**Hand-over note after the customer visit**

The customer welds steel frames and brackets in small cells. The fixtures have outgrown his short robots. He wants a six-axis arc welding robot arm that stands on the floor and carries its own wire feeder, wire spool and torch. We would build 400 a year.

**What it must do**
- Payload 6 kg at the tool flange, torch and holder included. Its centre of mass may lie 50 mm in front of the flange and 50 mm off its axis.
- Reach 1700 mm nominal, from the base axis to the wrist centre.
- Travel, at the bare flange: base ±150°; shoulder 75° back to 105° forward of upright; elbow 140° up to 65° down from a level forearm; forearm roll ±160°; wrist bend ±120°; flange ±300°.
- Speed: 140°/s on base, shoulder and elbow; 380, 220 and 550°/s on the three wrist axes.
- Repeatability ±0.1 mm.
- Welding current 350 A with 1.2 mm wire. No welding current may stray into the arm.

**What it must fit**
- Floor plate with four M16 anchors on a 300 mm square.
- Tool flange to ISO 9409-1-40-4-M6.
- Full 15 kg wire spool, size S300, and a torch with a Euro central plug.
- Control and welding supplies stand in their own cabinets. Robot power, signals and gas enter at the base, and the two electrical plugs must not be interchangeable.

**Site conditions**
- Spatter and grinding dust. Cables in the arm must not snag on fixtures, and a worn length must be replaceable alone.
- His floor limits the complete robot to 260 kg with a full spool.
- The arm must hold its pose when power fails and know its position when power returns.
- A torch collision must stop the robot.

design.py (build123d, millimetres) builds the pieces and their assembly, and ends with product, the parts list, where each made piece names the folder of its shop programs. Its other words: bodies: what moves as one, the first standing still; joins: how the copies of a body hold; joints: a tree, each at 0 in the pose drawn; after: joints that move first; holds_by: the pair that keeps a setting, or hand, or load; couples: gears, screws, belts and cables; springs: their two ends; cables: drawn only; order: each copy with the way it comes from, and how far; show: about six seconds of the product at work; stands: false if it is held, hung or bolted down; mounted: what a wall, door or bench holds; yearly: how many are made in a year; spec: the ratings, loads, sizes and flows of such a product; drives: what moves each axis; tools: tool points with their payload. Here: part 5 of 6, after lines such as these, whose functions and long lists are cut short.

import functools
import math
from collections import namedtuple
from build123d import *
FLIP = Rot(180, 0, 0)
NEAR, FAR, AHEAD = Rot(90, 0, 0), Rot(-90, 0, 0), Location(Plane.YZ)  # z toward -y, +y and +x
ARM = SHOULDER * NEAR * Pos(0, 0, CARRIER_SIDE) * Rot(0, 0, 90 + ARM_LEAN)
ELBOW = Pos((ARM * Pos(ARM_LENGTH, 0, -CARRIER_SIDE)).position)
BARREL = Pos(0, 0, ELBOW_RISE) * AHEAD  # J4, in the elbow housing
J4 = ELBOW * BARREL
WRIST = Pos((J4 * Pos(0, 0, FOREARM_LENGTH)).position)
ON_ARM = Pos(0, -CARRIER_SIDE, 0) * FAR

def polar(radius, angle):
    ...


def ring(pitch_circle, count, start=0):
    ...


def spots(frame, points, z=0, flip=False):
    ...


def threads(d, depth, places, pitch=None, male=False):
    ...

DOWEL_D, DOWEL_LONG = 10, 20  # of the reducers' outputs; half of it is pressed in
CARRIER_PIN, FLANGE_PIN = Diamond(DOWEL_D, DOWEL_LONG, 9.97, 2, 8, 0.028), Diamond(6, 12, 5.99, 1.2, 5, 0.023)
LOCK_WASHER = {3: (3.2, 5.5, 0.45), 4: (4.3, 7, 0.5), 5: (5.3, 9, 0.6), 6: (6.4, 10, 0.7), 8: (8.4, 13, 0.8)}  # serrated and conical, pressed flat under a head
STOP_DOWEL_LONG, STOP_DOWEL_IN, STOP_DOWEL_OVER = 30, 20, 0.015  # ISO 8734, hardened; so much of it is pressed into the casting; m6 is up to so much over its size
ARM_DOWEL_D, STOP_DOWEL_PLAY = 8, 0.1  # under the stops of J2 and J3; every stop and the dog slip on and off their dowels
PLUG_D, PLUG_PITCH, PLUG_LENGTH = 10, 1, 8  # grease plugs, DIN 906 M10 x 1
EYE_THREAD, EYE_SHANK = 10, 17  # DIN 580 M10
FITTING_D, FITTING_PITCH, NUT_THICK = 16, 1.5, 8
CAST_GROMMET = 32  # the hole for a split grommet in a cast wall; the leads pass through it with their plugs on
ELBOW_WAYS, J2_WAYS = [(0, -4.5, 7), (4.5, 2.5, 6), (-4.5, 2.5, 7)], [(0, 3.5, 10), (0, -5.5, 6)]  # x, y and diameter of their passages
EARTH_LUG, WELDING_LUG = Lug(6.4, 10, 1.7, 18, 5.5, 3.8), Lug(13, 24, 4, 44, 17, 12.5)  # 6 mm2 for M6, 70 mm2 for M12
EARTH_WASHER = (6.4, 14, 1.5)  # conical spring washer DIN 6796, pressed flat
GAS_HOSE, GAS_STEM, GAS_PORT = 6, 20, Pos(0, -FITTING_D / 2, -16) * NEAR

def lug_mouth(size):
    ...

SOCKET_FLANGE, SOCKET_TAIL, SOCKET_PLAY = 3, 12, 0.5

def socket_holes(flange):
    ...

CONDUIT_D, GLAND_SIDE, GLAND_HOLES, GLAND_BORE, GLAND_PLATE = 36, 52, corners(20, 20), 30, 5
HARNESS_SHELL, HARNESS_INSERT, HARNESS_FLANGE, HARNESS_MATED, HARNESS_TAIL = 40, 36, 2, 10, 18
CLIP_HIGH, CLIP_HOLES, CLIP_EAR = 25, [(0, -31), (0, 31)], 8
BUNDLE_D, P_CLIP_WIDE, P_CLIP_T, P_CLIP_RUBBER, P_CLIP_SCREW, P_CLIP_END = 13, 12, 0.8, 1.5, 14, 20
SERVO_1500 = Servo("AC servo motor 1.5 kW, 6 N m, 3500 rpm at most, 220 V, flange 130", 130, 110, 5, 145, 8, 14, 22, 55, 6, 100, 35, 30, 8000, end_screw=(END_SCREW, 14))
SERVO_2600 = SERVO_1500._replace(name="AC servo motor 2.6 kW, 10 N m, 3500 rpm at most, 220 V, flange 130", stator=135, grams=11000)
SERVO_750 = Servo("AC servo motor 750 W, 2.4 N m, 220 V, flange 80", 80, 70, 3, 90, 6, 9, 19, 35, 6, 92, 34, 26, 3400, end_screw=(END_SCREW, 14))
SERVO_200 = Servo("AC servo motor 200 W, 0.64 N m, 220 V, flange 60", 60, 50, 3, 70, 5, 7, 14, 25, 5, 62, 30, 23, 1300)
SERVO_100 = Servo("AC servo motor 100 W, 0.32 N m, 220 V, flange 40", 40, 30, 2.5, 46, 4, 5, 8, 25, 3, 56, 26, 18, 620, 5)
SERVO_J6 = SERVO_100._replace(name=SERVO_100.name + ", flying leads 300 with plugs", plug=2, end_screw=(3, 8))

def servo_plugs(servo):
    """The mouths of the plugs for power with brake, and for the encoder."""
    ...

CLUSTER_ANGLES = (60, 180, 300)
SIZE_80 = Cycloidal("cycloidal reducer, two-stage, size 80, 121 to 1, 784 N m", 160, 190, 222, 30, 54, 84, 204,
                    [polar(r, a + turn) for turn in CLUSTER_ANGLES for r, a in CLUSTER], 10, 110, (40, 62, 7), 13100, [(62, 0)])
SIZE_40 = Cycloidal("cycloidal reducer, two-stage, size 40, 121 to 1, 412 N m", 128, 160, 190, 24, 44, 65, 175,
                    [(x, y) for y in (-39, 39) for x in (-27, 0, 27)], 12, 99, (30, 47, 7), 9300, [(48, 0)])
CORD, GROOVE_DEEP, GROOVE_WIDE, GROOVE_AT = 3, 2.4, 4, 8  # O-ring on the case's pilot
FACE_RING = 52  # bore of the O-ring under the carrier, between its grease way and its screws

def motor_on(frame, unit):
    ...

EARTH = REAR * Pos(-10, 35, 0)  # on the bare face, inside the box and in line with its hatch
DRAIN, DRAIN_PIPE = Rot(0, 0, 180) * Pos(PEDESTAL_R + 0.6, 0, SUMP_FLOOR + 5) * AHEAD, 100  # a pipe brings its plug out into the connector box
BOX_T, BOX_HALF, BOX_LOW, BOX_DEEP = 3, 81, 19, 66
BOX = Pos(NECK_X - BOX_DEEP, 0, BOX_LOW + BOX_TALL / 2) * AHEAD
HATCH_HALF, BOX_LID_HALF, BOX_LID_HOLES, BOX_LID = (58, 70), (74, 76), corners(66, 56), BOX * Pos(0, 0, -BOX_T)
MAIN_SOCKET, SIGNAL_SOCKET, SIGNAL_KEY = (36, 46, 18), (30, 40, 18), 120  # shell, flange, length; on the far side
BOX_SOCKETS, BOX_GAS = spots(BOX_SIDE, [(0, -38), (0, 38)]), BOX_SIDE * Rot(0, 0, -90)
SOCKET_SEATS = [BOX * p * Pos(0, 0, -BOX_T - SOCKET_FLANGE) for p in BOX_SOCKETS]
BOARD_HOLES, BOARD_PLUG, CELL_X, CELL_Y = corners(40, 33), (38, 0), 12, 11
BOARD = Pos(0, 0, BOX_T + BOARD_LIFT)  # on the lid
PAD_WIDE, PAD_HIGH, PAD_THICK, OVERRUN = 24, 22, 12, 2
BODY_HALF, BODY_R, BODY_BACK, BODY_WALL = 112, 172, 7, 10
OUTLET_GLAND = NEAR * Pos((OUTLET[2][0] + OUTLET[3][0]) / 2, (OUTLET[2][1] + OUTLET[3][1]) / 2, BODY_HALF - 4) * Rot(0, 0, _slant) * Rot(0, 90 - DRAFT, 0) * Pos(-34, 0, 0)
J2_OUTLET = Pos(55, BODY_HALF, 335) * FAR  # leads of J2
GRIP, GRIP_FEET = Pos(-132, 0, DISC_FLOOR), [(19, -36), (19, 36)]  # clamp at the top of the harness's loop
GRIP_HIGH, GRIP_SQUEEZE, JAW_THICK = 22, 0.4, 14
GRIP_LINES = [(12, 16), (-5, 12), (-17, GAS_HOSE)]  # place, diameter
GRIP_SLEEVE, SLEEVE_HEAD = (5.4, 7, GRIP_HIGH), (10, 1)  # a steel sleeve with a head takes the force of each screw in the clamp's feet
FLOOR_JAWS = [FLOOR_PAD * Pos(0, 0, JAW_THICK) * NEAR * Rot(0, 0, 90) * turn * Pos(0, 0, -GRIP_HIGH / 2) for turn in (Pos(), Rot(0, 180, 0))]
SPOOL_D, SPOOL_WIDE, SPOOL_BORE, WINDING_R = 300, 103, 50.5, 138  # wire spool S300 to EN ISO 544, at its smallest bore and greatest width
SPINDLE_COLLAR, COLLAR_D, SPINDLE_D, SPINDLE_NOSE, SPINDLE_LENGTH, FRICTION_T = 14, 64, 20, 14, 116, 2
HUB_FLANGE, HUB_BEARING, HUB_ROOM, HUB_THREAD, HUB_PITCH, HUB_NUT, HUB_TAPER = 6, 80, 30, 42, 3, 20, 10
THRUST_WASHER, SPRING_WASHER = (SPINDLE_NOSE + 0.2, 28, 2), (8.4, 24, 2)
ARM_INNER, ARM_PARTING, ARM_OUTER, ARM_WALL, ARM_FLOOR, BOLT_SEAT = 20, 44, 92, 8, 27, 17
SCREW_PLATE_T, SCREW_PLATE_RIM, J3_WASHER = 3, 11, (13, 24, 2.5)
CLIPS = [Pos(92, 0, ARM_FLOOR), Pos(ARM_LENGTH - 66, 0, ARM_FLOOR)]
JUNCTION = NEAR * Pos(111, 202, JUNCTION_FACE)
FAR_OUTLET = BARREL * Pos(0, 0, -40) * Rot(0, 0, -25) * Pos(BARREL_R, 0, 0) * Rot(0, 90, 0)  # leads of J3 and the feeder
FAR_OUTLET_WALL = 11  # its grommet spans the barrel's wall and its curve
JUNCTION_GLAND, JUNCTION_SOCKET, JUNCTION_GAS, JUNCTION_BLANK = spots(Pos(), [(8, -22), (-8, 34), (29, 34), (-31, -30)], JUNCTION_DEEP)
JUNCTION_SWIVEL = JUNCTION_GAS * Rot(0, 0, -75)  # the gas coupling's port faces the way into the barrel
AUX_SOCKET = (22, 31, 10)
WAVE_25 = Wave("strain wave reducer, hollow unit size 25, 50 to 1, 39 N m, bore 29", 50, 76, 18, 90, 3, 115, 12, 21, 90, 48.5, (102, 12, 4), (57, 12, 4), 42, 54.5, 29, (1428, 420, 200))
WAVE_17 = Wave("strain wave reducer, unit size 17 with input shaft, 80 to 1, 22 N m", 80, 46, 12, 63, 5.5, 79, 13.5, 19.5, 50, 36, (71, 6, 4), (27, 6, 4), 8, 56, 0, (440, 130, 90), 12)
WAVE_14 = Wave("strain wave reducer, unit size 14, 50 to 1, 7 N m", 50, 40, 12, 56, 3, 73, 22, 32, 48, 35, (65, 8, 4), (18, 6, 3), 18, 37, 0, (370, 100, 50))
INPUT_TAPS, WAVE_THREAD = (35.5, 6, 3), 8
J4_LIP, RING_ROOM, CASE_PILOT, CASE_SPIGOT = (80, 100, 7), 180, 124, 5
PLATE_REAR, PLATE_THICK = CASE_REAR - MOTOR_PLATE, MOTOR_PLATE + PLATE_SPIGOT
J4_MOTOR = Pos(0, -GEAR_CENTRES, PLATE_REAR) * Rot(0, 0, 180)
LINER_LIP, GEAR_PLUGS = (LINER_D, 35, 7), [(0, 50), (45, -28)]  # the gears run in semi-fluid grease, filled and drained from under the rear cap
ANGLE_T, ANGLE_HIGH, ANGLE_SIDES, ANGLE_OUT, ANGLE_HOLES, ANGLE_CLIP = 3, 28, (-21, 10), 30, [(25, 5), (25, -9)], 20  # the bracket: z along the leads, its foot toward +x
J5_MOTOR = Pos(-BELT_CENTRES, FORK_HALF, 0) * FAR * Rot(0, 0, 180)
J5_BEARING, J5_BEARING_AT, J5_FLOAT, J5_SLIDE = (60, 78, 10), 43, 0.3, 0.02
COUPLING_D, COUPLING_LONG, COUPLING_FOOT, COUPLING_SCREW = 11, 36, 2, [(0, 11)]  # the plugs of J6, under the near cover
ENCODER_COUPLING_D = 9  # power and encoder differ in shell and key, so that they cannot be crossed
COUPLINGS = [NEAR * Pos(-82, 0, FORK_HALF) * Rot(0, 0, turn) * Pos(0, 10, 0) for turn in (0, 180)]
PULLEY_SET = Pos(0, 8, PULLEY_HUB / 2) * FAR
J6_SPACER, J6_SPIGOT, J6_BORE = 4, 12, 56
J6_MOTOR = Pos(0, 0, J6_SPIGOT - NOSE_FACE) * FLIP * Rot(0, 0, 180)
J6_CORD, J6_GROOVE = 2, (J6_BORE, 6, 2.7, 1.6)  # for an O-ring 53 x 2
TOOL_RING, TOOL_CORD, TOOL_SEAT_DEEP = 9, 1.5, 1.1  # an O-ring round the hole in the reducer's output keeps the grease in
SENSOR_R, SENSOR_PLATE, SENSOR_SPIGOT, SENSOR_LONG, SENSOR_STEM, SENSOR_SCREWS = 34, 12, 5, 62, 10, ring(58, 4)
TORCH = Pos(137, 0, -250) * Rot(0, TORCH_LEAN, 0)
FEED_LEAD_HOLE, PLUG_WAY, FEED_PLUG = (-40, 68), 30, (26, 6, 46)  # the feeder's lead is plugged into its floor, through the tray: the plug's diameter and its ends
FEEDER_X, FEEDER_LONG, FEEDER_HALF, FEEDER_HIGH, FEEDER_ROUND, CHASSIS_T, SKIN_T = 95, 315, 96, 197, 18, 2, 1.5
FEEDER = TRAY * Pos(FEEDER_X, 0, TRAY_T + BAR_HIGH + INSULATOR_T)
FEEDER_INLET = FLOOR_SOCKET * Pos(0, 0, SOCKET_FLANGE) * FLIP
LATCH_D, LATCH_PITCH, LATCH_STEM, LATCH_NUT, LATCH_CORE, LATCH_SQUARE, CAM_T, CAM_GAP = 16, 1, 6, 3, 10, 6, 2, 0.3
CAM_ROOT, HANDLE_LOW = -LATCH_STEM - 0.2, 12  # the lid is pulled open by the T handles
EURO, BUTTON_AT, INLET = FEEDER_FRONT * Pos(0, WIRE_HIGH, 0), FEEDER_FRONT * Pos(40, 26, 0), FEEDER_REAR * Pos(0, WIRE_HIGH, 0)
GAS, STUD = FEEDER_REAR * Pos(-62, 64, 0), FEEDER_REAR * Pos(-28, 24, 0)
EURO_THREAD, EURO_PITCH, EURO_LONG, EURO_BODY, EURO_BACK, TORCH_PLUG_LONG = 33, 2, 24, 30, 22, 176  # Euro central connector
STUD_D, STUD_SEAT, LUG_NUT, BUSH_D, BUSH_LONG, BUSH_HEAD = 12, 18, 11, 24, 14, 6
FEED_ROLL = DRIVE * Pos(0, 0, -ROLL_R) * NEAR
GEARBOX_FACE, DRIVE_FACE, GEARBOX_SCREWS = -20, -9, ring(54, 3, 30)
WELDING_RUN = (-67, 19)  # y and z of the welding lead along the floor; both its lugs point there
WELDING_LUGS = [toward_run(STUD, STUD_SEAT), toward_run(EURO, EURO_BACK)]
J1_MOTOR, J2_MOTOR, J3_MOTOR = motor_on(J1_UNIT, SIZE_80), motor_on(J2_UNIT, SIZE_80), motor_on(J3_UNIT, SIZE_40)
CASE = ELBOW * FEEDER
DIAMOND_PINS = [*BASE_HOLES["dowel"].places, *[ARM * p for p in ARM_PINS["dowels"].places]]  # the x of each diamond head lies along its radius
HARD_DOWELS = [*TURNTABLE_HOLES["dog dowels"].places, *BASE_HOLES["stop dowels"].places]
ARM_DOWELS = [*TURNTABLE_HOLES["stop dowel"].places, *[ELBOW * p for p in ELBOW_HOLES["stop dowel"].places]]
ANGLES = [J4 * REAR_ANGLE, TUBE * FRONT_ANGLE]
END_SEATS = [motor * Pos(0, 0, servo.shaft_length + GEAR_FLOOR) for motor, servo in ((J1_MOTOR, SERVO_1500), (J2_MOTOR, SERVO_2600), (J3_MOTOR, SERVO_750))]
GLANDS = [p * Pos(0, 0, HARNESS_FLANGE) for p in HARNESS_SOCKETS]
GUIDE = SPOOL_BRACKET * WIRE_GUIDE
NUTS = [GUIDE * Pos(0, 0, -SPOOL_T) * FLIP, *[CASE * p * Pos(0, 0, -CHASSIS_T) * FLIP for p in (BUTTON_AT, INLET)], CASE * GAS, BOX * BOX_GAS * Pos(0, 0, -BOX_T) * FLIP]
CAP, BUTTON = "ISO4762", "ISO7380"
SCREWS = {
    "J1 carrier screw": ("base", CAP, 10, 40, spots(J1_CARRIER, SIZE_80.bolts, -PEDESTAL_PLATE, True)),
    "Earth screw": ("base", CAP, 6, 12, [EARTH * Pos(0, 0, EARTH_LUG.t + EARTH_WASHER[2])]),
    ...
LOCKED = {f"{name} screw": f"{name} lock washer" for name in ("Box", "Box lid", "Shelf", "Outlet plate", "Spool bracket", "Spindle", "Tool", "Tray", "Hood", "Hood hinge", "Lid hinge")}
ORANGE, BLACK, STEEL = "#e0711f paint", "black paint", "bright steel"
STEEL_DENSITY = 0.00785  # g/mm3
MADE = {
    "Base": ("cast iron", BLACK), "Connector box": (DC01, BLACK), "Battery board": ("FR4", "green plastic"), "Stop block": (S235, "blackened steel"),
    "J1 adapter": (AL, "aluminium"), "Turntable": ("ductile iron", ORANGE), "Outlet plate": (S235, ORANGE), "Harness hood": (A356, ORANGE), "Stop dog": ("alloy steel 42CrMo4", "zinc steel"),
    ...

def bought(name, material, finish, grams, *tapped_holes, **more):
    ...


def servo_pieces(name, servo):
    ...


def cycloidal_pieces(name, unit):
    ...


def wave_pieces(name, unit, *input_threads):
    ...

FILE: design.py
def bearing_pieces(name, sold, *grams):
    return {f"{name} bearing {side} ring": bought(sold, "bearing steel", "ground steel", share) for side, share in zip(("outer", "inner"), grams)}


def panel_socket(size, rating, grams):
    """Its flange is tapped."""
    holes = threads(3, SOCKET_FLANGE, spots(Pos(), socket_holes(size[1]), SOCKET_FLANGE))
    return bought(f"circular panel socket for rear mounting, shell {size[0]}, {rating}", "aluminium", "grey steel", grams, holes)


def stem(length, place=Pos()):
    return threads(FITTING_D, length, [place], FITTING_PITCH, True)


TORCH_SOLD, DRIVE_SOLD = "robot MIG torch 350 A, air cooled, with cable and Euro plug", "wire drive with gear motor 24 V 80 W, two rolls"
HINGE_SOLD, LATCH_SOLD, BONDED_SOLD = "butt hinge 48 x 34 x 1.5, steel, for M3", "quarter-turn latch M16 x 1, T handle, with friction ring", "bonded seal M6, 6.7 x 11 x 1, nitrile, 400 bar"
HUB_SOLD, EURO_SOLD, STUD_SOLD = "spool hub for S300, with drive pin and hand nut", "Euro central socket 400 A, with insulating flange", "insulated feed-through terminal 400 A, M12, with square neck and flat palm"
CLIP_SOLD, P_CLIP_SOLD = f"two-part clip for corrugated conduit {CONDUIT_D}", f"P-clip {BUNDLE_D} mm, band {P_CLIP_WIDE} wide, rubber-lined steel, M5"
DIAMOND_SOLD = "diamond dowel pin {} r6 x {}, hardened and ground, relieved head {} with lands {} wide"
HYBRID_SOLD = f"circular hybrid {{}}, shell {HARNESS_SHELL}, keyed, 400 V, 8 contacts 15 A, 56 screened contacts 5 A and one for gas"
pieces = {name: {"folder": name.lower().replace(" ", "_"), "material": material, "finish": finish} for name, (material, finish) in MADE.items()}
pieces |= servo_pieces("J1 motor", SERVO_1500) | servo_pieces("J2 motor", SERVO_2600) | servo_pieces("J3 motor", SERVO_750)
pieces |= servo_pieces("J4 motor", SERVO_200) | servo_pieces("Wrist motor", SERVO_100) | servo_pieces("J6 motor", SERVO_J6)
pieces |= cycloidal_pieces("Size 80", SIZE_80) | cycloidal_pieces("Size 40", SIZE_40)
pieces |= wave_pieces("J4", WAVE_25, threads(INPUT_TAPS[2], 5.5, spots(Pos(), ring(*INPUT_TAPS[:2]), WAVE_25.shaft_to))) | wave_pieces("J5", WAVE_17) | wave_pieces("J6", WAVE_14)
pieces |= bearing_pieces("J5", "thin section bearing {} x {} x {}, radial, sealed".format(*J5_BEARING), 63, 42)
pieces |= {name: {"bought": f"{standard} M{d}x{length}", "finish": "zinc steel" if standard != CAP else "blackened steel"} for name, (_, standard, d, length, _) in SCREWS.items()}
for _name in ("J2 carrier", "Outlet plate", "Harness hood", "Rear cap", "Junction box", "Tube", "Fork", "Near cover", "Far cover", "J2 stop", "J3 stop"):  # painted over with the arm
    pieces[_name + " screw"]["finish"] = ORANGE
for _name, _washer in LOCKED.items():
    _d = SCREWS[_name][2]
    _bore, _outside, _thick = LOCK_WASHER[_d]
    pieces[_washer] = bought(f"serrated conical lock washer M{_d}, {_bore} x {_outside} x {_thick}", "spring steel", pieces[_name]["finish"],
                             STEEL_DENSITY * math.pi / 4 * (_outside ** 2 - _bore ** 2) * _thick)
pieces |= {
    "Main socket": panel_socket(MAIN_SOCKET, "500 V 25 A, key at 0 degrees", 90),
    "Signal socket": panel_socket(SIGNAL_SOCKET, f"50 V 3 A, screened, key at {SIGNAL_KEY} degrees", 60),
    "Harness socket": bought(HYBRID_SOLD.format("panel socket with clip-in insert"), "aluminium", "black plastic", 45),
    "Harness plug": bought(HYBRID_SOLD.format("cable plug"), "PA6-GF30", "black plastic", 35),
    "Feeder plug": bought("circular cable plug, shell 22 with thread M22 x 1, 8 poles, 250 V 10 A, keyed", "PA6", "black plastic", 25,
                          threads(AUX_SOCKET[0], AUX_SOCKET[2] - FEED_PLUG[1], [Pos(0, 0, FEED_PLUG[1]) * FLIP], 1)),
    "P-clip band": bought(P_CLIP_SOLD, "zinc steel", "zinc steel", 6.1), "P-clip rubber": bought(P_CLIP_SOLD, "rubber", "black rubber", 1.4, flexible=True),
    "Drain pipe": bought(f"grease extension M{PLUG_D} x {PLUG_PITCH}, male and female, {DRAIN_PIPE} long", "steel", "zinc steel", 110,
                         threads(PLUG_D, PLUG_LENGTH, [Pos()], PLUG_PITCH, True), threads(PLUG_D, PLUG_LENGTH + 2, [Pos(0, 0, DRAIN_PIPE)], PLUG_PITCH)),
    "Feeder socket": bought("circular panel socket, shell 22, 250 V 10 A, keyed", "aluminium", "aluminium", 30),
    "Floor socket": bought("circular panel socket, shell 22 with thread M22 x 1, 8 poles, 250 V 10 A, keyed", "aluminium", "aluminium", 30,
                           threads(AUX_SOCKET[0], AUX_SOCKET[2] - FEED_PLUG[1], [Pos(0, 0, AUX_SOCKET[2])], 1, True)),
    "Lead coupling": bought(f"in-line plug and socket, shell {COUPLING_D}, key at 0 degrees, 8 poles, 400 V 5 A, with foot", "PA6", "black plastic", 8),
    "Encoder coupling": bought(f"in-line plug and socket, shell {ENCODER_COUPLING_D}, key at {SIGNAL_KEY} degrees, 8 poles, 30 V 1.5 A, screened, with foot", "PA6", "black plastic", 6),
    "Board spacer": bought("spacer sleeve 3.2 x 6 x 7.5", "PA6", "white plastic", 0.2),
    "Stop pad": bought(f"polyurethane pad {PAD_WIDE} x {PAD_HIGH} x {PAD_THICK}, 95 Shore A", "TPU", "black plastic", 7.8),
    "Large dowel": {"bought": f"ISO2338 {DOWEL_D}x{DOWEL_LONG}"},
    "Stop dowel": bought(f"hardened dowel pin {DOWEL_D} m6 x {STOP_DOWEL_LONG}, steel, ISO 8734", "hardened steel, 60 HRC", "ground steel", 18.5),
    "Arm stop dowel": bought(f"hardened dowel pin {ARM_DOWEL_D} m6 x {STOP_DOWEL_LONG}, steel, ISO 8734", "hardened steel, 60 HRC", "ground steel", 11.8),
    "Diamond pin": bought(DIAMOND_SOLD.format(*CARRIER_PIN), "hardened steel, 60 HRC", "ground steel", 9.9),

    "Clamp sleeve": bought("compression limiter sleeve {} x {} x {}, with head {} x {}, steel".format(*GRIP_SLEEVE, *SLEEVE_HEAD), "steel", "zinc steel", 3.1),
    "J3 washer": bought("hardened washer {} x {} x {}, 300 HV".format(*J3_WASHER), "steel", "zinc steel", 6.3),
    "Earth washer": bought("conical spring washer DIN 6796 M6, {} x {} x {}".format(*EARTH_WASHER), "spring steel", "zinc steel", 1.4),
    "Spool hub": bought(HUB_SOLD, "PA6", "black plastic", 240, threads(HUB_THREAD, HUB_NUT, [Pos(0, 0, HUB_FLANGE + SPOOL_WIDE + HUB_NUT)], HUB_PITCH, True)),
    "Hub nut": bought(f"hand nut M{HUB_THREAD} x {HUB_PITCH} for a spool hub", "PA6", "black plastic", 60, threads(HUB_THREAD, HUB_NUT, [Pos(0, 0, HUB_NUT)], HUB_PITCH)),
    "Friction washer": bought(f"friction washer {SPINDLE_D} x {COLLAR_D - 1} x {FRICTION_T}, brake lining", "bakelite", "brown plastic", 9),
    "Thrust washer": bought("thrust washer {} x {} x {}, PTFE".format(*THRUST_WASHER), "PTFE", "white plastic", 2),
    "Brake washer": bought("large washer ISO7093 M8, 24 x 2", "steel", "zinc steel", 6.2),
    "Carrier O-ring": {"bought": f"ORING {FACE_RING}x{CORD}"},
    "Bonded seal ring": bought(BONDED_SOLD, "zinc steel", "zinc steel", 0.3), "Bonded seal lip": bought(BONDED_SOLD, "rubber", "black rubber", 0.1),
    "Earth lug": bought("bare ring terminal 6 mm2, M6", "copper, tinned", "tin", 2.1),
    "Grease plug": bought("taper screw plug DIN906 M10x1, steel, hexagon socket 5", "steel", "zinc steel", 3.9, threads(PLUG_D, PLUG_LENGTH, [Pos()], PLUG_PITCH, True)),
    "Eye bolt": bought("eye bolt DIN 580 M10", "steel", "zinc steel", 110, threads(EYE_THREAD, EYE_SHANK, [Pos()], male=True)),
    "Conduit flange": bought(f"split flange fitting for corrugated conduit {CONDUIT_D}", "PA6", "black plastic", 14),
    "Conduit clip": bought(CLIP_SOLD, "PA6", "black plastic", 24), "Clip cap": bought(CLIP_SOLD, "PA6", "black plastic", 11),
    "Wire spool": bought("welding wire 1.2 mm on an S300 spool, 15 kg", "PS", "#303032 plastic", 15700, prop=True),
    "Wire guide": bought("insulated wire conduit coupling M16 x 1.5", "PA6", "black plastic", 20, stem(16)),
    "Wire inlet": bought("insulated wire inlet M16 x 1.5", "PA6", "black plastic", 15, stem(14)),
    "Current stud": bought(STUD_SOLD, "brass", "brass", 80, threads(STUD_D, 18, [Pos(0, 0, -STUD_SEAT)], male=True)),
    "Stud bush": bought(STUD_SOLD, "PA6-GF30", "black plastic", 16, threads(BUSH_D, BUSH_LONG, [Pos()], FITTING_PITCH, True)),
    "Bush nut": bought(f"insulating nut M{BUSH_D} x 1.5", "PA6-GF30", "black plastic", 5, threads(BUSH_D, NUT_THICK, [Pos(0, 0, NUT_THICK)], FITTING_PITCH)),
    "Welding lug": bought("tubular cable lug 70 mm2, M12", "copper, tinned", "tin", 45),
    "Lug nut": bought("all-metal lock nut M12, brass", "brass", "brass", 17, threads(STUD_D, LUG_NUT, [Pos(0, 0, LUG_NUT)])),
    "Inch button": bought("push button M16 x 1.5, 24 V, makes while pressed", "PA6", "#1d7a48 plastic", 8, stem(14)),
    "Gas coupling": bought("bulkhead gas fitting M16 x 1.5, with swivel port for a 6 mm hose", "brass", "nickel", 45, stem(12)),
    "Blanking plug": bought("blanking plug M16 x 1.5", "PA6", "black plastic", 5, stem(8)),
    "Panel nut": bought("thin panel nut M16 x 1.5", "brass", "brass", 20, threads(FITTING_D, NUT_THICK, [Pos(0, 0, NUT_THICK)], FITTING_PITCH)),
    "Drive nut": {"bought": "CLINCH M5"}, "Hood nut": {"bought": "CLINCH M4"}, "Hinge nut": {"bought": "CLINCH M3"}, "Flange nut": {"bought": "CLINCH M3"},
    **{name: bought(f"split sealing grommet for a {CAST_GROMMET} mm hole, {wall} mm wall, cables of " + ", ".join(str(d) for *_, d in ways), "rubber", "black rubber", 13, flexible=True)
       for name, wall, ways in (("Grommet", FAR_OUTLET_WALL, ELBOW_WAYS), ("J2 grommet", BODY_WALL, J2_WAYS))},
    **{name: bought("rotary shaft seal {} x {} x {}, type A, nbr".format(*size), "rubber", "black rubber", grams) for name, size, grams in (("J4 seal", J4_LIP, 45), ("Liner seal", LINER_LIP, 7))},
    "J6 O-ring": {"bought": f"ORING {J6_BORE - 3}x{J6_CORD}"}, "Flange O-ring": {"bought": f"ORING {TOOL_RING}x{TOOL_CORD}"},
    "Dowel": bought(DIAMOND_SOLD.format(*FLANGE_PIN), "hardened steel, 60 HRC", "ground steel", 2.2),
    "Pulley": bought("timing pulley HTD 3M, 24 teeth, 9 mm belt, bore 8, keyway", "aluminium 6061", "aluminium", 14, threads(4, 4, [PULLEY_SET])),
    "Belt": bought("timing belt round-tooth 3 mm, 9 wide, endless, 375 long, 125 teeth", "rubber", "black rubber", 7.4, flexible=True),
    "Collision sensor": bought("torch collision sensor, 24 V break contact", "aluminium", BLACK, 650, threads(8, 17, [Pos(0, 0, SENSOR_LONG + SENSOR_STEM)])),
    "Torch body": bought(TORCH_SOLD, "PA6", "black plastic", 600), "Neck nut": bought(TORCH_SOLD, "brass", "nickel", 40), "Torch neck": bought(TORCH_SOLD, "copper", "black rubber", 150),
    "Gas nozzle": bought(TORCH_SOLD, "copper", "nickel", 90), "Contact tip": bought(TORCH_SOLD, "copper", "copper", 35),
    "Torch plug": bought("Euro central plug of the torch cable", "PA6", "black plastic", 450, threads(EURO_THREAD, 12, [FLIP * Pos(0, 0, 12)], EURO_PITCH)),
    "Euro socket": bought(EURO_SOLD, "brass", "brass", 220, threads(STUD_D, 18, [Pos(0, 0, -EURO_BACK)], male=True), threads(EURO_THREAD, 16, [Pos(0, 0, EURO_LONG)], EURO_PITCH, True)),
    "Euro flange": bought(EURO_SOLD, "PA6-GF30", "#1d7a48 plastic", 20),
    "Gas valve": bought("solenoid gas valve 24 V 6 W, M16 x 1.5", "brass", "brass", 220, stem(21, Pos(0, 0, 21))),
    "Hood leaf": bought(HINGE_SOLD, "steel", BLACK, 20), "Lid leaf": bought(HINGE_SOLD, "steel", BLACK, 14),
    "Latch barrel": bought(LATCH_SOLD, "zinc", "chrome", 9, threads(LATCH_D, LATCH_STEM, [Pos()], LATCH_PITCH, True)),
    "Latch core": bought(LATCH_SOLD, "zinc", "chrome", 24, threads(4, 5 + CAM_T, spots(Pos(), [(0, 0)], CAM_ROOT - CAM_T + 0.2, True))),
    "Latch nut": bought("panel nut M16 x 1", "steel", "zinc steel", 2.5, threads(LATCH_D, LATCH_NUT, [Pos(0, 0, LATCH_NUT)], LATCH_PITCH)),
    "Latch cam": bought("cranked latch cam 26, square 6", "steel", "zinc steel", 6),
    "Wire drive": bought(DRIVE_SOLD, "PA6-GF30", "black plastic", 400), "Feed motor": bought(DRIVE_SOLD, "steel", "black paint", 1700, threads(5, 12, spots(Pos(), GEARBOX_SCREWS, GEARBOX_FACE))),
    "Feed roll": bought(DRIVE_SOLD, "steel", STEEL, 140), "Pressure roll": bought(DRIVE_SOLD, "steel", STEEL, 100),
}


def named(*names):
    """Copies by name: "Pulley-2" is that one, "Pulley" the first, ("Pulley", 2) the first two, and a screw's name all of them."""
    found = []
    for name in names:
        name, count = name if isinstance(name, tuple) else (name, len(SCREWS[name][4]) if name in SCREWS else 1)
        found += [name] if name.rpartition("-")[2].isdigit() else [f"{name}-{k + 1}" for k in range(count)]
    return found


def washers_of(screw):
    return named((LOCKED[screw], len(SCREWS[screw][4]))) if screw in LOCKED else []


def motor(name, parts=("stator", "brake", "encoder")):
    return [f"{name} {part}-1" for part in parts]


def p_clip(copy):
    return f"P-clip band-{copy}", f"P-clip rubber-{copy}"


def bonded_seal(copy):
    return f"Bonded seal ring-{copy}", f"Bonded seal lip-{copy}"


LID_NUTS = named(("Hinge nut", 8))[4:]
SCREW_PLATES, J3_WASHERS = named(("Screw plate", len(CLUSTER_ANGLES))), named(("J3 washer", len(SIZE_40.bolts)))
CARRIER_PINS, J5_CENTRE_PIN, CLAMP_SLEEVES = named(("Diamond pin", len(DIAMOND_PINS))), "Large dowel-1", named(("Clamp sleeve", len(GRIP_FEET)))
_pins = named(("Stop dowel", len(HARD_DOWELS)), ("Arm stop dowel", len(ARM_DOWELS)))
DOG_PINS, BLOCK_PINS, J2_STOP_PINS, J3_STOP_PINS = _pins[:2], _pins[2:4], _pins[4:6], _pins[6:]
bodies = {
    "base": named("Base", "Size 80 reducer carrier"),  # and all that no other body lists
    "turntable": named("Turntable", "J1 adapter", ("Size 80 reducer case", 2), ("Size 80 O-ring", 2), ("Size 80 input seal", 2), *motor("J1 motor"), *motor("J2 motor"), "Outlet plate",
                       "Harness hood", "Stop dog", ("Eye bolt", 2), "Conduit flange", "Spool bracket", "Spool spindle", "Friction washer", "Brake spring", "Brake washer", "Wire guide", "Panel nut",
                       ("Arm stop", 2), ("Stop pad", 2), "Harness clamp", "Harness jaw", "Grease plug-2", "Grease plug-3", "J2 grommet", *DOG_PINS, *J2_STOP_PINS,
                       "Harness socket", "Harness plug", *CLAMP_SLEEVES),
    "spool": named("Wire spool", "Spool hub", "Hub nut", "Thrust washer"),
    "upper arm": named("Upper arm", "Size 80 reducer carrier-2", "Size 40 reducer carrier", ("Conduit clip", 2), "Grease plug-5", "Grease plug-6", "Carrier O-ring-2", "Carrier O-ring-3",
                       *CARRIER_PINS[1:], *SCREW_PLATES, *J3_WASHERS, ("Clip cap", 2)),
    "elbow": named("Elbow housing", "Size 40 reducer case", "Size 40 O-ring", "Size 40 input seal", *motor("J3 motor"), *motor("J4 motor"), "Rear cap", "Junction box", *J3_STOP_PINS,
                   "Feeder socket", "Floor socket", "Gas coupling", "Blanking plug", "Grommet", "Conduit flange-2", "Arm stop-3", "Arm stop-4", "Stop pad-3", "Stop pad-4", "Grease plug-4", "Grease plug-7", "J4 ring", "J4 seal",
                   "Harness socket-2", "Harness plug-2", "Clip bracket", *p_clip(1), "J4 gear case", "J4 motor plate", "J4 liner", "J4 reducer housing", "Tray", ("Insulating bar", 2), "Feeder chassis", "Feeder hood",
                   ("Hood leaf", 2), "Wire drive", "Feed motor", "Pressure roll", "Euro socket", "Torch plug", "Wire inlet", "Current stud", "Gas valve",
                   ("Drive nut", 4), ("Hood nut", 4), ("Hinge nut", 4), "Feeder plug", *named(("Panel nut", 4))[1:], "Grease plug-8", "Grease plug-9",
                   "Insulating plate", ("Flange nut", 3), "Euro flange", "Inch button", "Stud bush", "Bush nut", ("Welding lug", 2), ("Lug nut", 2)),
    "lid": named("Feeder lid", ("Lid leaf", 2), ("Latch barrel", 2), ("Latch nut", 2), *LID_NUTS),
    "front latch": named("Latch core", "Latch cam"), "rear latch": named("Latch core-2", "Latch cam-2"),
    "forearm": named("J4 shaft", "J4 reducer output", "Forearm tube", ("Dowel", 2), "Fork", "Wrist cover", "Belt cover", "J5 motor plate", "Tension block",
                     *motor("Wrist motor"), "Belt", "J5 reducer housing", "J5 bearing outer ring", "Clip bracket-2", *p_clip(2), "Liner seal", "Lead coupling", "Encoder coupling"),
    "wrist": named("Wrist body", "J5 reducer output", "J5 ring", "J5 bearing inner ring", "J6 adapter", "J6 O-ring", *motor("J6 motor"), "J6 reducer housing", J5_CENTRE_PIN),
    "flange": named("Tool flange", "Flange O-ring", "J6 reducer output", "Dowel-3", "Sensor flange", "Collision sensor", "Torch bracket", "Torch clamp", "Clamp cap", "Torch body", "Neck nut",
                    "Torch neck", "Gas nozzle", "Contact tip"),
    "J1 rotor": named("J1 motor rotor", "Size 80 input gear", *bonded_seal(1)), "J2 rotor": named("J2 motor rotor", "Size 80 input gear-2", *bonded_seal(2)),
    "J3 rotor": named("J3 motor rotor", "Size 40 input gear", *bonded_seal(3)),
    "J4 rotor": named("J4 motor rotor", "J4 pinion"), "J4 input": named("J4 reducer input", "J4 wheel"),
    "J5 rotor": named("Wrist motor rotor", "Pulley"), "J5 input": named("J5 reducer input", "Pulley-2"),
    "J6 rotor": named("J6 motor rotor", "J6 reducer input"), "feed roll": named("Feed roll"),
}
for _name, (_body, *_) in SCREWS.items():
    bodies[_body] += named(_name) + washers_of(_name)


def point(place):
    return [round(v, 4) for v in place.position]


def way(place):
    return [round(v, 6) for v in Plane(place).z_dir]


def hinge(name, on, moves, place, low=None, high=None, posed=0):
    return {"name": name, "type": "hinge", "on": on, "moves": moves, "at": point(place), "axis": way(place), **({"range": [low - posed, high - posed]} if high else {})}


def reducer(follows, drive, ratio, *between):
    return {"follows": follows, "drive": drive, "ratio": ratio, "between": named(*between), "unit": True}


def drive(joint, name, rated, peak, speed):
    return {"joint": joint, "by": motor(name, ("stator", "rotor")), "rated": rated, "peak": peak, "speed": speed, "brake": True}


UP, DOWN, TO_NEAR, TO_FAR, FORWARD, BACK = [0, 0, 1], [0, 0, -1], [0, -1, 0], [0, 1, 0], [1, 0, 0], [-1, 0, 0]
WHOLE = ("stator", "rotor", "brake", "encoder")


def put(come_from, travel, *names):
    return {"put": [n for name in names for n in ([name] if name[0] == "@" else named(name))], "from": come_from, "travel": travel}


def first(*names):
    return {"put": named(*names)}


def fit(*names):
    """Each set of screws goes in along its own axis, after its lock washers."""
    return [put(way(SCREWS[name][4][0]), SCREWS[name][3] + 2, *parts) for name in names for parts in (washers_of(name), [name]) if parts]


def fit_beside(name):
    """Screws round the forearm's tube are laid in from the side, and driven straight along their axis."""
    *_, length, places = SCREWS[name]
    moves = [[Plane(p).z_dir * (length + 0.5), Vector(0, p.position.Y, p.position.Z - J4.position.Z) * 2] for p in places]
    return [{"put": [copy], "path": [[round(v, 3) for v in move] for move in path]} for copy, path in zip(named(name), moves)]


def group(name, *steps):
    return {"group": name, "steps": list(steps)}


def cycloidal_group(name, size, copy, toward_motor):
    return group(name, first(*[f"{size} {part}-{copy}" for part in ("reducer case", "reducer carrier", "input gear")]), put(toward_motor, 30, f"{size} O-ring-{copy}"))


def end_screw(axis):
    """It holds the input gear on the motor's shaft, over a seal that keeps the grease from the key."""
    return [put(way(END_SEATS[axis - 1]), 20, *bonded_seal(axis)), *fit(f"J{axis} end screw")]


def stops_on(name, pins, *numbers):
    return [put(TO_NEAR, 22, *pins), put(TO_NEAR, 20, *[f"Arm stop-{k}" for k in numbers]), *fit(name), put(TO_NEAR, 20, *[f"Stop pad-{k}" for k in numbers])]


def wave_unit(name):
    return [f"{name} reducer {part}" for part in ("housing", "output", "input")]


order = [
    first("Base"), put(UP, 12, CARRIER_PINS[0]), put(UP, 12, "Harness jaw-2"), put(UP, 12, "Harness jaw-3"), *fit("Floor clamp screw"),
    {"put": named("Harness shelf"), "path": [[0, 0, 5], [45, -45, 0], [0, 0, 70]]}, *fit("Shelf screw"),
    cycloidal_group("J1 reducer", "Size 80", 1, UP),
    group("J1 drive", first("J1 adapter"), put(UP, 20, "Size 80 input seal"), put(DOWN, 60, "@J1 reducer"), put(UP, 70, *motor("J1 motor", WHOLE)),
          *fit("J1 motor screw"), *end_screw(1), put(UP, 12, "Grease plug-2")),
    cycloidal_group("J2 reducer", "Size 80", 2, TO_FAR),
    group("turntable", first("Turntable"), put(DOWN, 230, "@J1 drive"), *fit("J1 case screw"), put(TO_FAR, 20, "Size 80 input seal-2"), put(TO_NEAR, 140, "@J2 reducer"),
          *fit("J2 case screw"), put(TO_FAR, 130, *motor("J2 motor", WHOLE)), *fit("J2 motor screw"), *end_screw(2), put(TO_FAR, 15, "Grease plug-3", "J2 grommet"),
          put(UP, 20, ("Eye bolt", 2)), *stops_on("J2 stop screw", J2_STOP_PINS, 1, 2), put(UP, 22, *DOG_PINS), put(UP, 30, "Stop dog"), *fit("Dog screw"),
          {"put": named("Harness clamp"), "path": [[0, 0, 40], [14, 0, 0], [0, 0, 150]]}, put(UP, GRIP_HIGH + 2, *CLAMP_SLEEVES), *fit("Harness clamp screw"),
          {"put": named("Harness jaw"), "path": [[0, 0, 10], [-80, 0, 0]]}, *fit("Harness jaw screw")),
    put(UP, 10, "Carrier O-ring"), put(UP, 120, "@turntable"), *fit("J1 carrier screw"), put(BACK, 12, "Drain pipe"), put(BACK, 12, "Grease plug"),
    put(BACK, 22, *BLOCK_PINS), put(BACK, 30, "Stop block"), *fit("Stop block screw"), put(UP, 30, "Stop pad-5", "Stop pad-6"),
    group("connector box", first("Connector box"), put(UP, 10, "Box end"), put(DOWN, 10, "Box end-2"), put(TO_FAR, 25, "Gas coupling-2"), put(TO_NEAR, 20, "Panel nut-5")),
    put(BACK, 30, "@connector box"), *fit("Box screw"), {"put": named("Main socket", "Signal socket"), "path": [[0, -40, 0], [-BOX_DEEP, 0, 0]]}, *fit("Main socket screw"),
    put(BACK, BOX_DEEP + 10, "Earth lug"), put(BACK, BOX_DEEP + 10, "Earth washer"), put(BACK, BOX_DEEP + 20, "Earth screw"),
    group("box lid", first("Box lid"), put(FORWARD, 10, ("Board spacer", 4)), put(FORWARD, 10, "Battery board"), *fit("Board screw")),
    put(BACK, 40, "@box lid"), *fit("Box lid screw"),
    group("upper arm", first("Upper arm"), put(TO_FAR, 10, "Carrier O-ring-2", "Carrier O-ring-3"), put(TO_FAR, 12, *CARRIER_PINS[1:])),
    put(TO_NEAR, 40, "@upper arm"), put(TO_NEAR, 15, *SCREW_PLATES), *fit("J2 carrier screw"),
    group("J4 reducer", first("J4 gear case"), put(FORWARD, 60, *wave_unit("J4")), *fit("J4 reducer screw"), put(BACK, 30, "J4 wheel"), *fit("J4 wheel screw")),
    group("J4 motor", first(*motor("J4 motor", WHOLE)), put(FORWARD, 30, "J4 pinion"), *fit("J4 pinion screw")),
    group("J4 plate", first("J4 motor plate"), put(FORWARD, 15, "J4 liner"), put(BACK, 10, "Clip bracket"), *fit("Rear bracket screw")),
    group("J4 shaft", first("J4 shaft"), put(FORWARD, 10, "Dowel")),
    group("J4 drive", first("J4 ring"), put(FORWARD, 15, "J4 seal"), put(BACK, 20, "@J4 reducer"), put(BACK, 95, "@J4 plate"), *fit("J4 case screw"),
          put(FORWARD, 40, "@J4 shaft"), put(FORWARD, 45, "J4 output screw"), put(FORWARD, 45, "Liner seal"), put(BACK, 35, "@J4 motor"),
          *fit("J4 motor screw"), put(BACK, 12, "Grease plug-8", "Grease plug-9")),
    cycloidal_group("J3 reducer", "Size 40", 1, TO_FAR),
    group("elbow", first("Elbow housing"), put(TO_FAR, 20, "Size 40 input seal"), put(TO_NEAR, 100, "@J3 reducer"), *fit("J3 case screw"),
          put(TO_FAR, 60, *motor("J3 motor", WHOLE)), *fit("J3 motor screw"), *end_screw(3), put(TO_FAR, 12, "Grease plug-4"),
          *stops_on("J3 stop screw", J3_STOP_PINS, 3, 4), put(FORWARD, 220, "@J4 drive"), *fit("J4 ring screw"),
          put(way(FAR_OUTLET), 15, "Grommet"), put(TO_NEAR, 20, "Grease plug-7")),
    put(TO_FAR, 50, "@elbow"), put(TO_NEAR, 15, *J3_WASHERS), *fit("J3 carrier screw"), put(TO_NEAR, 12, "Grease plug-5", "Grease plug-6"),
    group("J6 drive", first("J6 adapter"), put(UP, 15, "J6 O-ring"), put(UP, 30, *motor("J6 motor", WHOLE)), *fit("J6 motor screw"), put(DOWN, 20, *wave_unit("J6")), put(DOWN, 32, "J6 end screw")),
    group("tool flange", first("Tool flange"), put(UP, 10, "Flange O-ring")),
    group("J5 motor", first("J5 motor plate"), put(TO_NEAR, 30, *motor("Wrist motor", WHOLE)), *fit("J5 motor screw"), put(TO_FAR, 20, "Pulley"), *fit("Motor pulley screw")),
    group("J5 bearing", first("J5 ring"), put(TO_FAR, 25, "J5 bearing outer ring", "J5 bearing inner ring")),
    group("J5 reducer", first(*wave_unit("J5")), put(TO_NEAR, 12, J5_CENTRE_PIN), put(TO_FAR, 22, "Pulley-2"), *fit("Reducer pulley screw")),
    group("forearm", first("Fork"), put(FORWARD, 130, "Wrist body"), put(TO_FAR, 30, "@J5 reducer"), *fit("J5 reducer screw", "J5 output screw"),
          put(TO_NEAR, 30, "@J5 bearing"), *fit("J5 ring screw"),
          put(DOWN, 120, "@J6 drive"), *fit("J6 reducer screw"), put(DOWN, 10, "@tool flange"), *fit("J6 output screw"),
          put(TO_FAR, 120, "@J5 motor"), put(TO_FAR, 10, "Tension block"), *fit("Tension block screw"), {"put": named("Belt"), "in_place": "wound"}, *fit("Tension screw", "Slide screw"),
          put(TO_NEAR, 15, "Lead coupling", "Encoder coupling"), *fit("Coupling screw"), put(BACK, 10, "Dowel-2")),
    put(FORWARD, 15, "Forearm tube"), *fit_beside("Tube screw"), put(FORWARD, 10, "Clip bracket-2"), *fit("Front bracket screw"),
    put(TO_NEAR, 110, *p_clip(1)), put(TO_NEAR, 110, "Rear P-clip screw"), put(TO_NEAR, 20, *p_clip(2)), *fit("Front P-clip screw"),
    put(FORWARD, 45, "@forearm"), *fit_beside("Fork screw"),
    put(TO_NEAR, 20, "Wrist cover"), put(TO_FAR, 40, "Belt cover"), *fit("Near cover screw", "Far cover screw"),
    put(BACK, 20, "Rear cap"), *fit("Rear cap screw"), put(TO_NEAR, 25, "Junction box"), *fit("Junction box screw"),
    put(TO_NEAR, 25, "Feeder socket", "Gas coupling", "Blanking plug", "Harness socket-2"), *fit("Feeder socket screw"), put(way(OUTLET_GLAND), 25, "Harness socket"),
    put(TO_NEAR, 70, ("Conduit clip", 2)), put(way(OUTLET_GLAND), 15, "Harness plug"), put(way(OUTLET_GLAND), 15, "Conduit flange"), put(TO_NEAR, 15, "Harness plug-2"), put(TO_NEAR, 15, "Conduit flange-2"),
    *fit("Lower conduit screw", "Upper conduit screw"), put(TO_NEAR, 50, ("Clip cap", 2)), *fit("Clip screw"),
    put(TO_NEAR, 10, "Outlet plate"), *fit("Outlet plate screw"), put(BACK, 20, "Harness hood"), *fit("Harness hood screw"),
    group("spool holder", first("Spool bracket"), put(TO_FAR, 10, "Spool spindle"), *fit("Spindle screw"), put(TO_FAR, 110, "Friction washer"), put(TO_FAR, 110, "Spool hub"),
          put(TO_FAR, 55, "Thrust washer"), put(TO_FAR, 55, "Brake spring"), put(TO_FAR, 30, "Brake washer"), put(TO_FAR, 50, "Brake screw"), put(way(GUIDE), 20, "Wire guide"), put(way(NUTS[0]), 15, "Panel nut")),
    put(TO_FAR, 20, "@spool holder"), *fit("Spool bracket screw"), put(TO_FAR, 130, "Wire spool"), put(TO_FAR, 25, "Hub nut"),
    put(UP, 20, "Tray"), *fit("Tray screw"), put(UP, 25, ("Insulating bar", 2)), *fit("Near bar screw", "Far bar screw"), put(UP, 10, "Insulating plate"),
    group("chassis", first("Feeder chassis"), put(DOWN, 10, ("Drive nut", 4)), put(TO_FAR, 10, ("Hood nut", 4)), put(BACK, 10, ("Flange nut", 3)),
          put(UP, 15, "Floor socket"), *fit("Floor socket screw"), put(DOWN, 10, "Feeder plug")),
    put(UP, 50, "@chassis"), *fit("Chassis screw"),
    put(FORWARD, 75, "Euro socket", "Euro flange"), *fit("Euro flange screw"), put(FORWARD, 25, "Inch button"), put(BACK, 25, "Panel nut-2"),
    put(BACK, 20, "Wire inlet"), put(FORWARD, 15, "Panel nut-3"), put(FORWARD, 25, "Gas valve"), put(BACK, 20, "Panel nut-4"),
    put(BACK, 40, "Current stud", "Stud bush"), put(FORWARD, 40, "Bush nut"), put(FORWARD, 20, "Welding lug"), put(FORWARD, 20, "Lug nut"),
    put(BACK, 55, "Welding lug-2"), put(BACK, 55, "Lug nut-2"),
    group("wire drive", first("Wire drive", "Feed motor", "Feed roll", "Pressure roll"), *fit("Feed motor screw")), put(UP, 200, "@wire drive"), put(UP, 200, "Wire drive screw"),
    group("hood", first("Feeder hood"), put(DOWN, 10, ("Hinge nut", 4))), put(TO_NEAR, 50, "@hood"), *fit("Hood screw"),
    group("lid", first("Feeder lid"), put(DOWN, 10, *LID_NUTS), put(TO_FAR, 15, ("Latch barrel", 2), ("Latch core", 2)), put(TO_NEAR, 15, ("Latch nut", 2)),
          put(TO_NEAR, 15, ("Latch cam", 2)), *fit("Front cam screw", "Rear cam screw")),
    put(UP, 200, "@lid"), put(UP, 10, ("Hood leaf", 2), ("Lid leaf", 2)), *fit("Hood hinge screw", "Lid hinge screw"),
    put(DOWN, 10, "Dowel-3"), put(DOWN, 10, "Sensor flange"), *fit("Tool screw"), put(DOWN, 10, "Collision sensor"), put(DOWN, SENSOR_LONG + 20, "Sensor screw"),
    put(DOWN, 10, "Torch bracket"), *fit("Bracket bolt"), put(way(TORCH * AHEAD), 30, "Torch clamp"), *fit("Clamp pivot screw"),
    put(way(TORCH * AHEAD), 30, "Torch body", "Neck nut", "Torch neck", "Gas nozzle", "Contact tip"), put(way(TORCH * AHEAD), 30, "Clamp cap"), *fit("Clamp screw"),
    put(FORWARD, 20, "Torch plug"),
]


def lead(d, *legs, finish="black rubber"):
    """A cable along legs of (body, frame, points). At a place it runs along that place's z, and through plain points on arcs."""
    stops = [(body, frame * (p if isinstance(p, Location) else Pos(p)), isinstance(p, Location)) for body, frame, *points in legs for p in points]
    through = []
    for k, (body, place, aimed) in enumerate(stops):
        back, on = (None, None) if aimed else (place.position - stops[k - 1][1].position, stops[k + 1][1].position - place.position)
        heading = Plane(place).z_dir if aimed else (back.normalized() * on.length + on.normalized() * back.length).normalized()
        through.append([body, point(place), [round(v, 4) for v in heading]])
    return {"d": d, "finish": finish, "through": through}


def plug(motor_place, servo, which):
    return motor_place * servo_plugs(servo)[which] * FLIP


def round_j1(radius, *steps):
    return [(*polar(radius, angle), z) for angle, z in steps]


POWER, SIGNAL, HOSE = 0, 1, 2
WORLD, REARWARD = Pos(), Rot(0, -90, 0)
SOCKET_TAILS = [p * Pos(0, 0, -SOCKET_TAIL) * FLIP for p in SOCKET_SEATS]
LOOP_R, LOOP_LOW, LOOP_HIGH, LOOP_AT = (125, 142, 154), 36, 172, 305
# The harness lies round the pedestal in a loop between two clamps, its three lines bound side by side; it rolls along as J1 turns, 85 degrees each way.
FLOOR_CLAMPED = [[FLOOR_JAWS[0] * Pos(0, y, z) * FLIP for z in (GRIP_HIGH, 0)] for y, _ in GRIP_LINES]
CLAMPED, RISERS = [spots(GRIP, [(0, y) for y, _ in GRIP_LINES], z) for z in (0, GRIP_HIGH)]
OUTLET_TAILS = spots(OUTLET_GLAND, [(0, 6.5), (0, -8), (11, -6)], -HARNESS_TAIL)
# From the back of the socket in the junction box a lead runs to each motor and to the feeder, and ends in a plug there. The last is the gas hose.
ELBOW_TAILS = spots(JUNCTION * JUNCTION_GLAND, [(-3, -13), (-10, -11), (-3, -6.5), (-9, -5), (-14.5, -2), (-11, 3), (-11, 9.5), (-4, 0), (-3, 8), (5, 12), (6, -12)], -HARNESS_TAIL, True)
FEEDER_TAILS = spots(FEEDER_INLET, ring(11, 4, 45), -SOCKET_TAIL, True)
BUNDLE_ENDS = ANGLE_CLIP + P_CLIP_WIDE / 2 + 3  # of the sleeve, beyond each bracket's foot
WIRE, WIRE_OFF = 1.2, 160  # the welding wire, and where it leaves the spool
EURO_TAILS = [EURO * Rot(0, 0, a) * Pos(EURO_BODY / 2, 0, 7 - EURO_BACK) * REARWARD for a in (0, -40)]  # gas, stop loop


def harness_loop(which):
    r, bow = LOOP_R[which], (LOOP_HIGH - LOOP_LOW) / 2
    turn = [(LOOP_AT + math.degrees(out / r), LOOP_LOW + bow + up) for out, up in (polar(bow, a) for a in (-90, -45, 0, 45, 90))]
    return [*FLOOR_CLAMPED[which], *round_j1(r, (LOOP_AT - 60, LOOP_LOW), (LOOP_AT - 30, LOOP_LOW), *turn[:3])], round_j1(r, *turn[3:], (LOOP_AT - 30, LOOP_HIGH), (LOOP_AT - 65, LOOP_HIGH))


def through_grommet(place, wall, way):
    return [place * Pos(*way[:2], z) for z in (-wall - 2, 2)]


def coupling_ends(which):
    """Toward the elbow and toward the wrist."""
    middle = (COUPLINGS[which] * Pos(0, 0, COUPLING_D / 2 + 0.5)).position
    return [Pos(middle) * Pos(way * COUPLING_LONG / 2, 0, 0) * AHEAD for way in (-1, 1)]


def wrist_lead(tail, side, high, turn, *legs):
    """From the junction box into the sleeve, and on from its far end."""
    beside = Pos(side, high, 0)
    return [lead(5, ("elbow", ELBOW, ELBOW_TAILS[tail], *turn, BARREL * beside * Pos(0, 0, PLATE_REAR - BUNDLE_ENDS))),
            lead(5, ("forearm", ANGLES[1], beside * Pos(0, 0, BUNDLE_ENDS)), *legs)]


# Rails, all from the cabinet, which also holds the six servo drivers with their overload trips, the brake relays and the two-channel stop circuit:
#   320 V link to the drivers; peak currents: J1 21 A, J2 25 A (2.5 mm2), J3 12 A (1.5 mm2), J4 5 A, J5 and J6 3 A (0.5 mm2): power harness, main socket. J6 has a coupling for 5 A in the fork.
#   24 V 3 A from the brake relays: a pair in each motor's power lead.
#   5 V 1 A and a serial line from each driver to its encoder; 3.6 V from the battery board keeps the count: signal harness, signal socket. J6 has a smaller coupling of its own.
#   24 V 10 A from the welding interface: feed motor (7 A at its peak) and gas valve, by the feeder's lead (1.5 mm2), which also carries the inch button's pair.
#   24 V 10 mA stop loop: the collision sensor's break contact, by the torch cable and the feeder's lead. Like the stop buttons, it drops the drivers' contactors and the brakes.
#   The harness parts at both ends of the conduit, and at the feeder's floor: the loop round J1, the conduit and the elbow's leads are made up on the bench, and are renewed singly.
#   Earth: 6 mm2 from the main socket to the base's earth screw, and a core in each motor's power lead to its frame and the link that carries it.
#   Welding current of 350 A comes by the station's cable to the stud on the feeder's rear, goes on in 70 mm2, and is insulated from feeder and arm all the way to the tip.
#   The station also lays the wire's conduit from the spool's guide to the feeder's inlet, and a hose from the elbow's gas coupling to the valve: the arm is sold without them.
cables = [
    lead(16, ("base", WORLD, SOCKET_TAILS[POWER], (-215, 37, 58), *harness_loop(POWER)[0]),  # power harness
         ("turntable", WORLD, *harness_loop(POWER)[1], (-112, -53, 160), (-123, -22, 168), CLAMPED[POWER], RISERS[POWER])),
    lead(12, ("base", WORLD, SOCKET_TAILS[SIGNAL], (-206, 3, 90), (-191, -7, 68), *harness_loop(SIGNAL)[0]),  # signal harness
         ("turntable", WORLD, *harness_loop(SIGNAL)[1], (-128, -60, 164), (-135, -29, 174), CLAMPED[SIGNAL], RISERS[SIGNAL])),
    lead(GAS_HOSE, ("base", WORLD, BOX * BOX_GAS * GAS_PORT, (-172, 13, 75), (-159, -26, 58), *harness_loop(HOSE)[0]),  # gas from the base to the conduit
         ("turntable", WORLD, *harness_loop(HOSE)[1], (-131, -72, 168), CLAMPED[HOSE], RISERS[HOSE], (-91, -53, 280), (-56, -78, 269), (-34, -163, 285), OUTLET_TAILS[HOSE]), finish="blue plastic"),
    lead(EARTH_LUG.wire, ("base", WORLD, SOCKET_TAILS[POWER] * Pos(0, 12, 0), (-235, -12, 32), (-235, -40, 27), (-211, -53, 32), EARTH * lug_mouth(EARTH_LUG) * Pos(0, 0, -6) * FLIP), finish="green plastic"),  # protective earth, with a loop of slack
    lead(16, ("turntable", WORLD, RISERS[POWER], (-105, -22, 307), (-68, -70, 305), (-49, -93, 293), (-29, -112, 287), OUTLET_TAILS[POWER])),  # power on to the arm
    lead(12, ("turntable", WORLD, RISERS[SIGNAL], (-119, -24, 287), (-102, -44, 298), (-24, -109, 273), OUTLET_TAILS[SIGNAL])),  # signals on to the arm
    lead(5, ("base", WORLD, BOX_LID * BOARD * Pos(*BOARD_PLUG, 8), (-201, 13, 103), (-215, -44, 117), (-217, -47, 146), (-219, -14, 163), SOCKET_TAILS[SIGNAL] * Pos(0, -10, 0) * FLIP)),  # encoder batteries: the lid can be laid aside with them plugged in
    lead(10, ("turntable", WORLD, RISERS[POWER], plug(J1_MOTOR, SERVO_1500, POWER))),  # J1 power and brake
    lead(6, ("turntable", WORLD, RISERS[SIGNAL], (-128, -6, 285), (-110, -2, 340), plug(J1_MOTOR, SERVO_1500, SIGNAL))),  # J1 encoder
    lead(10, ("turntable", WORLD, RISERS[POWER], (-134, 29, 288), (-63, 75, 321), (-45, 74, 329), *through_grommet(J2_OUTLET, BODY_WALL, J2_WAYS[0]), (44, 161, 368), (25, 142, 474), plug(J2_MOTOR, SERVO_2600, POWER))),  # J2 power and brake
    lead(6, ("turntable", WORLD, RISERS[SIGNAL], (-124, 20, 285), (-60, 84, 334), (28, 73, 338), *through_grommet(J2_OUTLET, BODY_WALL, J2_WAYS[1]), (54, 164, 376), (56, 216, 470), plug(J2_MOTOR, SERVO_2600, SIGNAL))),  # J2 encoder
    lead(CONDUIT_D, ("turntable", WORLD, GLANDS[0] * Pos(0, 0, GLAND_PLATE), (150, -203, 383)),  # both harnesses and the gas hose in their conduit, through the upper arm
         ("upper arm", WORLD, (176, -202, 448), (152, -162, 518), *[ARM * p * Pos(0, 0, CLIP_HIGH) * AHEAD for p in (CLIPS[0], Pos(200, 0, ARM_FLOOR), Pos(600, 0, ARM_FLOOR), CLIPS[1])], (-408, -165, 1006), (-417, -204, 1041)),
         ("elbow", WORLD, (-366, -232, 1086), (-311, -208, 1150), GLANDS[1] * Pos(0, 0, GLAND_PLATE) * FLIP), finish="black plastic"),
    lead(GAS_HOSE, ("elbow", ELBOW, ELBOW_TAILS[10], (116, -86, 178), (103, -84, 203), (108, -101, 225), JUNCTION * JUNCTION_SWIVEL * GAS_PORT * FLIP), finish="blue plastic"),  # gas from the conduit
    lead(4, ("elbow", ELBOW, ELBOW_TAILS[9], (114, -89, 208), JUNCTION * JUNCTION_SOCKET * Pos(0, 0, -SOCKET_TAIL))),  # spare socket for the station
    lead(6, ("elbow", ELBOW, ELBOW_TAILS[0], (94, -74, 177), (63, -28, 211), (15, -52, 208), (27, -74, 172), plug(BARREL * J4_MOTOR, SERVO_200, POWER))),  # J4 power and brake

    lead(5, ("elbow", ELBOW, ELBOW_TAILS[1], (95, -86, 166), (62, -72, 167), (34, -65, 166), (8, -58, 157), plug(BARREL * J4_MOTOR, SERVO_200, SIGNAL))),  # J4 encoder
    lead(BUNDLE_D, ("elbow", J4, Pos(0, 0, PLATE_REAR - BUNDLE_ENDS), Pos(0, 0, PLATE_REAR)), ("forearm", ANGLES[1], Pos(), Pos(0, 0, BUNDLE_ENDS))),  # the wrist's four leads in their sleeve
    *wrist_lead(2, 3, -3, [(87, -76, 185), (37, -36, 193)], ("forearm", WRIST, plug(J5_MOTOR, SERVO_100, POWER))),  # J5 power and brake
    *wrist_lead(3, -3, -3, [(64, -65, 178), (48, -19, 185)], ("forearm", WRIST, plug(J5_MOTOR, SERVO_100, SIGNAL))),  # J5 encoder
    *wrist_lead(4, -3, 3, [(65, -66, 185), (48, -19, 191)], ("forearm", WRIST, (-195, -21, 7), (-166, -43, 11), (-128, -60, 11), coupling_ends(POWER)[0])),  # J6 power and brake
    *wrist_lead(5, 3, 3, [(71, -67, 193), (47, -14, 195)], ("forearm", WRIST, (-193, -17, -6), (-155, -45, -17), (-129, -59, -14), coupling_ends(SIGNAL)[0])),  # J6 encoder
    lead(5, ("forearm", WRIST, coupling_ends(POWER)[1], (-16, -72, 10), (4, -39, -12)),  # the J6 motor's own leads: they lie along it as it passes the nose
         ("wrist", WRIST, (-5, -25, 16), (-43, -15, 19), (-45, -8, 8), plug(J6_MOTOR, SERVO_J6, POWER))),
    lead(5, ("forearm", WRIST, coupling_ends(SIGNAL)[1], (-12, -72, -10), (9, -54, -4)), ("wrist", WRIST, (-14, -24, 0), (-38, -13, 14), (-37, -3, 32), plug(J6_MOTOR, SERVO_J6, SIGNAL))),
    lead(7, ("elbow", ELBOW, ELBOW_TAILS[6], (79, -67, 196), (46, -34, 201), (-11, 30, 171), *through_grommet(FAR_OUTLET, FAR_OUTLET_WALL, ELBOW_WAYS[0]), (-62, 116, 104), (-89, 87, 22), plug(motor_on(ON_ARM, SIZE_40), SERVO_750, POWER))),  # J3 power and brake
    lead(6, ("elbow", ELBOW, ELBOW_TAILS[7], (92, -73, 191), (59, -30, 218), (-7, 32, 182), *through_grommet(FAR_OUTLET, FAR_OUTLET_WALL, ELBOW_WAYS[1]), (-50, 128, 104), (-77, 142, 24), plug(motor_on(ON_ARM, SIZE_40), SERVO_750, SIGNAL))),  # J3 encoder
    lead(7, ("elbow", ELBOW, ELBOW_TAILS[8], (81, -66, 208), (60, -49, 219), (-4, 36, 192), *through_grommet(FAR_OUTLET, FAR_OUTLET_WALL, ELBOW_WAYS[2]), (-36, 120, 159), (-37, 132, 204), FEEDER * FEEDER_INLET * Pos(0, 0, FEED_PLUG[2]) * FLIP)),  # feeder's lead
    lead(6, ("elbow", CASE, FEEDER_TAILS[0], (-126, 50, 42), (-116, 21, 49), FEED_ROLL * Pos(120, 14, -52) * Rot(45, 0, 0) * Pos(0, 0, 29) * FLIP)),  # feed motor
    lead(4, ("elbow", CASE, FEEDER_TAILS[2], (-116, 67, 49), (-104, 64, 76), GAS * Pos(0, 31, -CHASSIS_T - 31))),  # gas valve
    lead(4, ("elbow", CASE, FEEDER_TAILS[3], (-101, 72, 39), *[Pos(x, 72, 10) * AHEAD for x in (-60, 80)], (132, 50, 44), EURO_TAILS[1])),  # stop loop to the Euro socket
    lead(4, ("elbow", CASE, FEEDER_TAILS[1], (-117, 66, 40), *[Pos(x, 65, 8) * AHEAD for x in (-60, 60)], BUTTON_AT * Pos(0, 0, -20))),  # inch button
    lead(16, ("elbow", CASE, WELDING_LUGS[0] * lug_mouth(WELDING_LUG), *[Pos(x, *WELDING_RUN) * AHEAD for x in (-80, 76)], WELDING_LUGS[1] * lug_mouth(WELDING_LUG) * FLIP), finish="red rubber"),  # welding current
    lead(GAS_HOSE, ("elbow", CASE, GAS * Pos(0, 0, -CHASSIS_T - 36) * FLIP, *[Pos(x, 56, 18) * AHEAD for x in (-40, 70)], (130, 58, 66), EURO_TAILS[0]), finish="blue plastic"),  # gas, under the way to the rolls
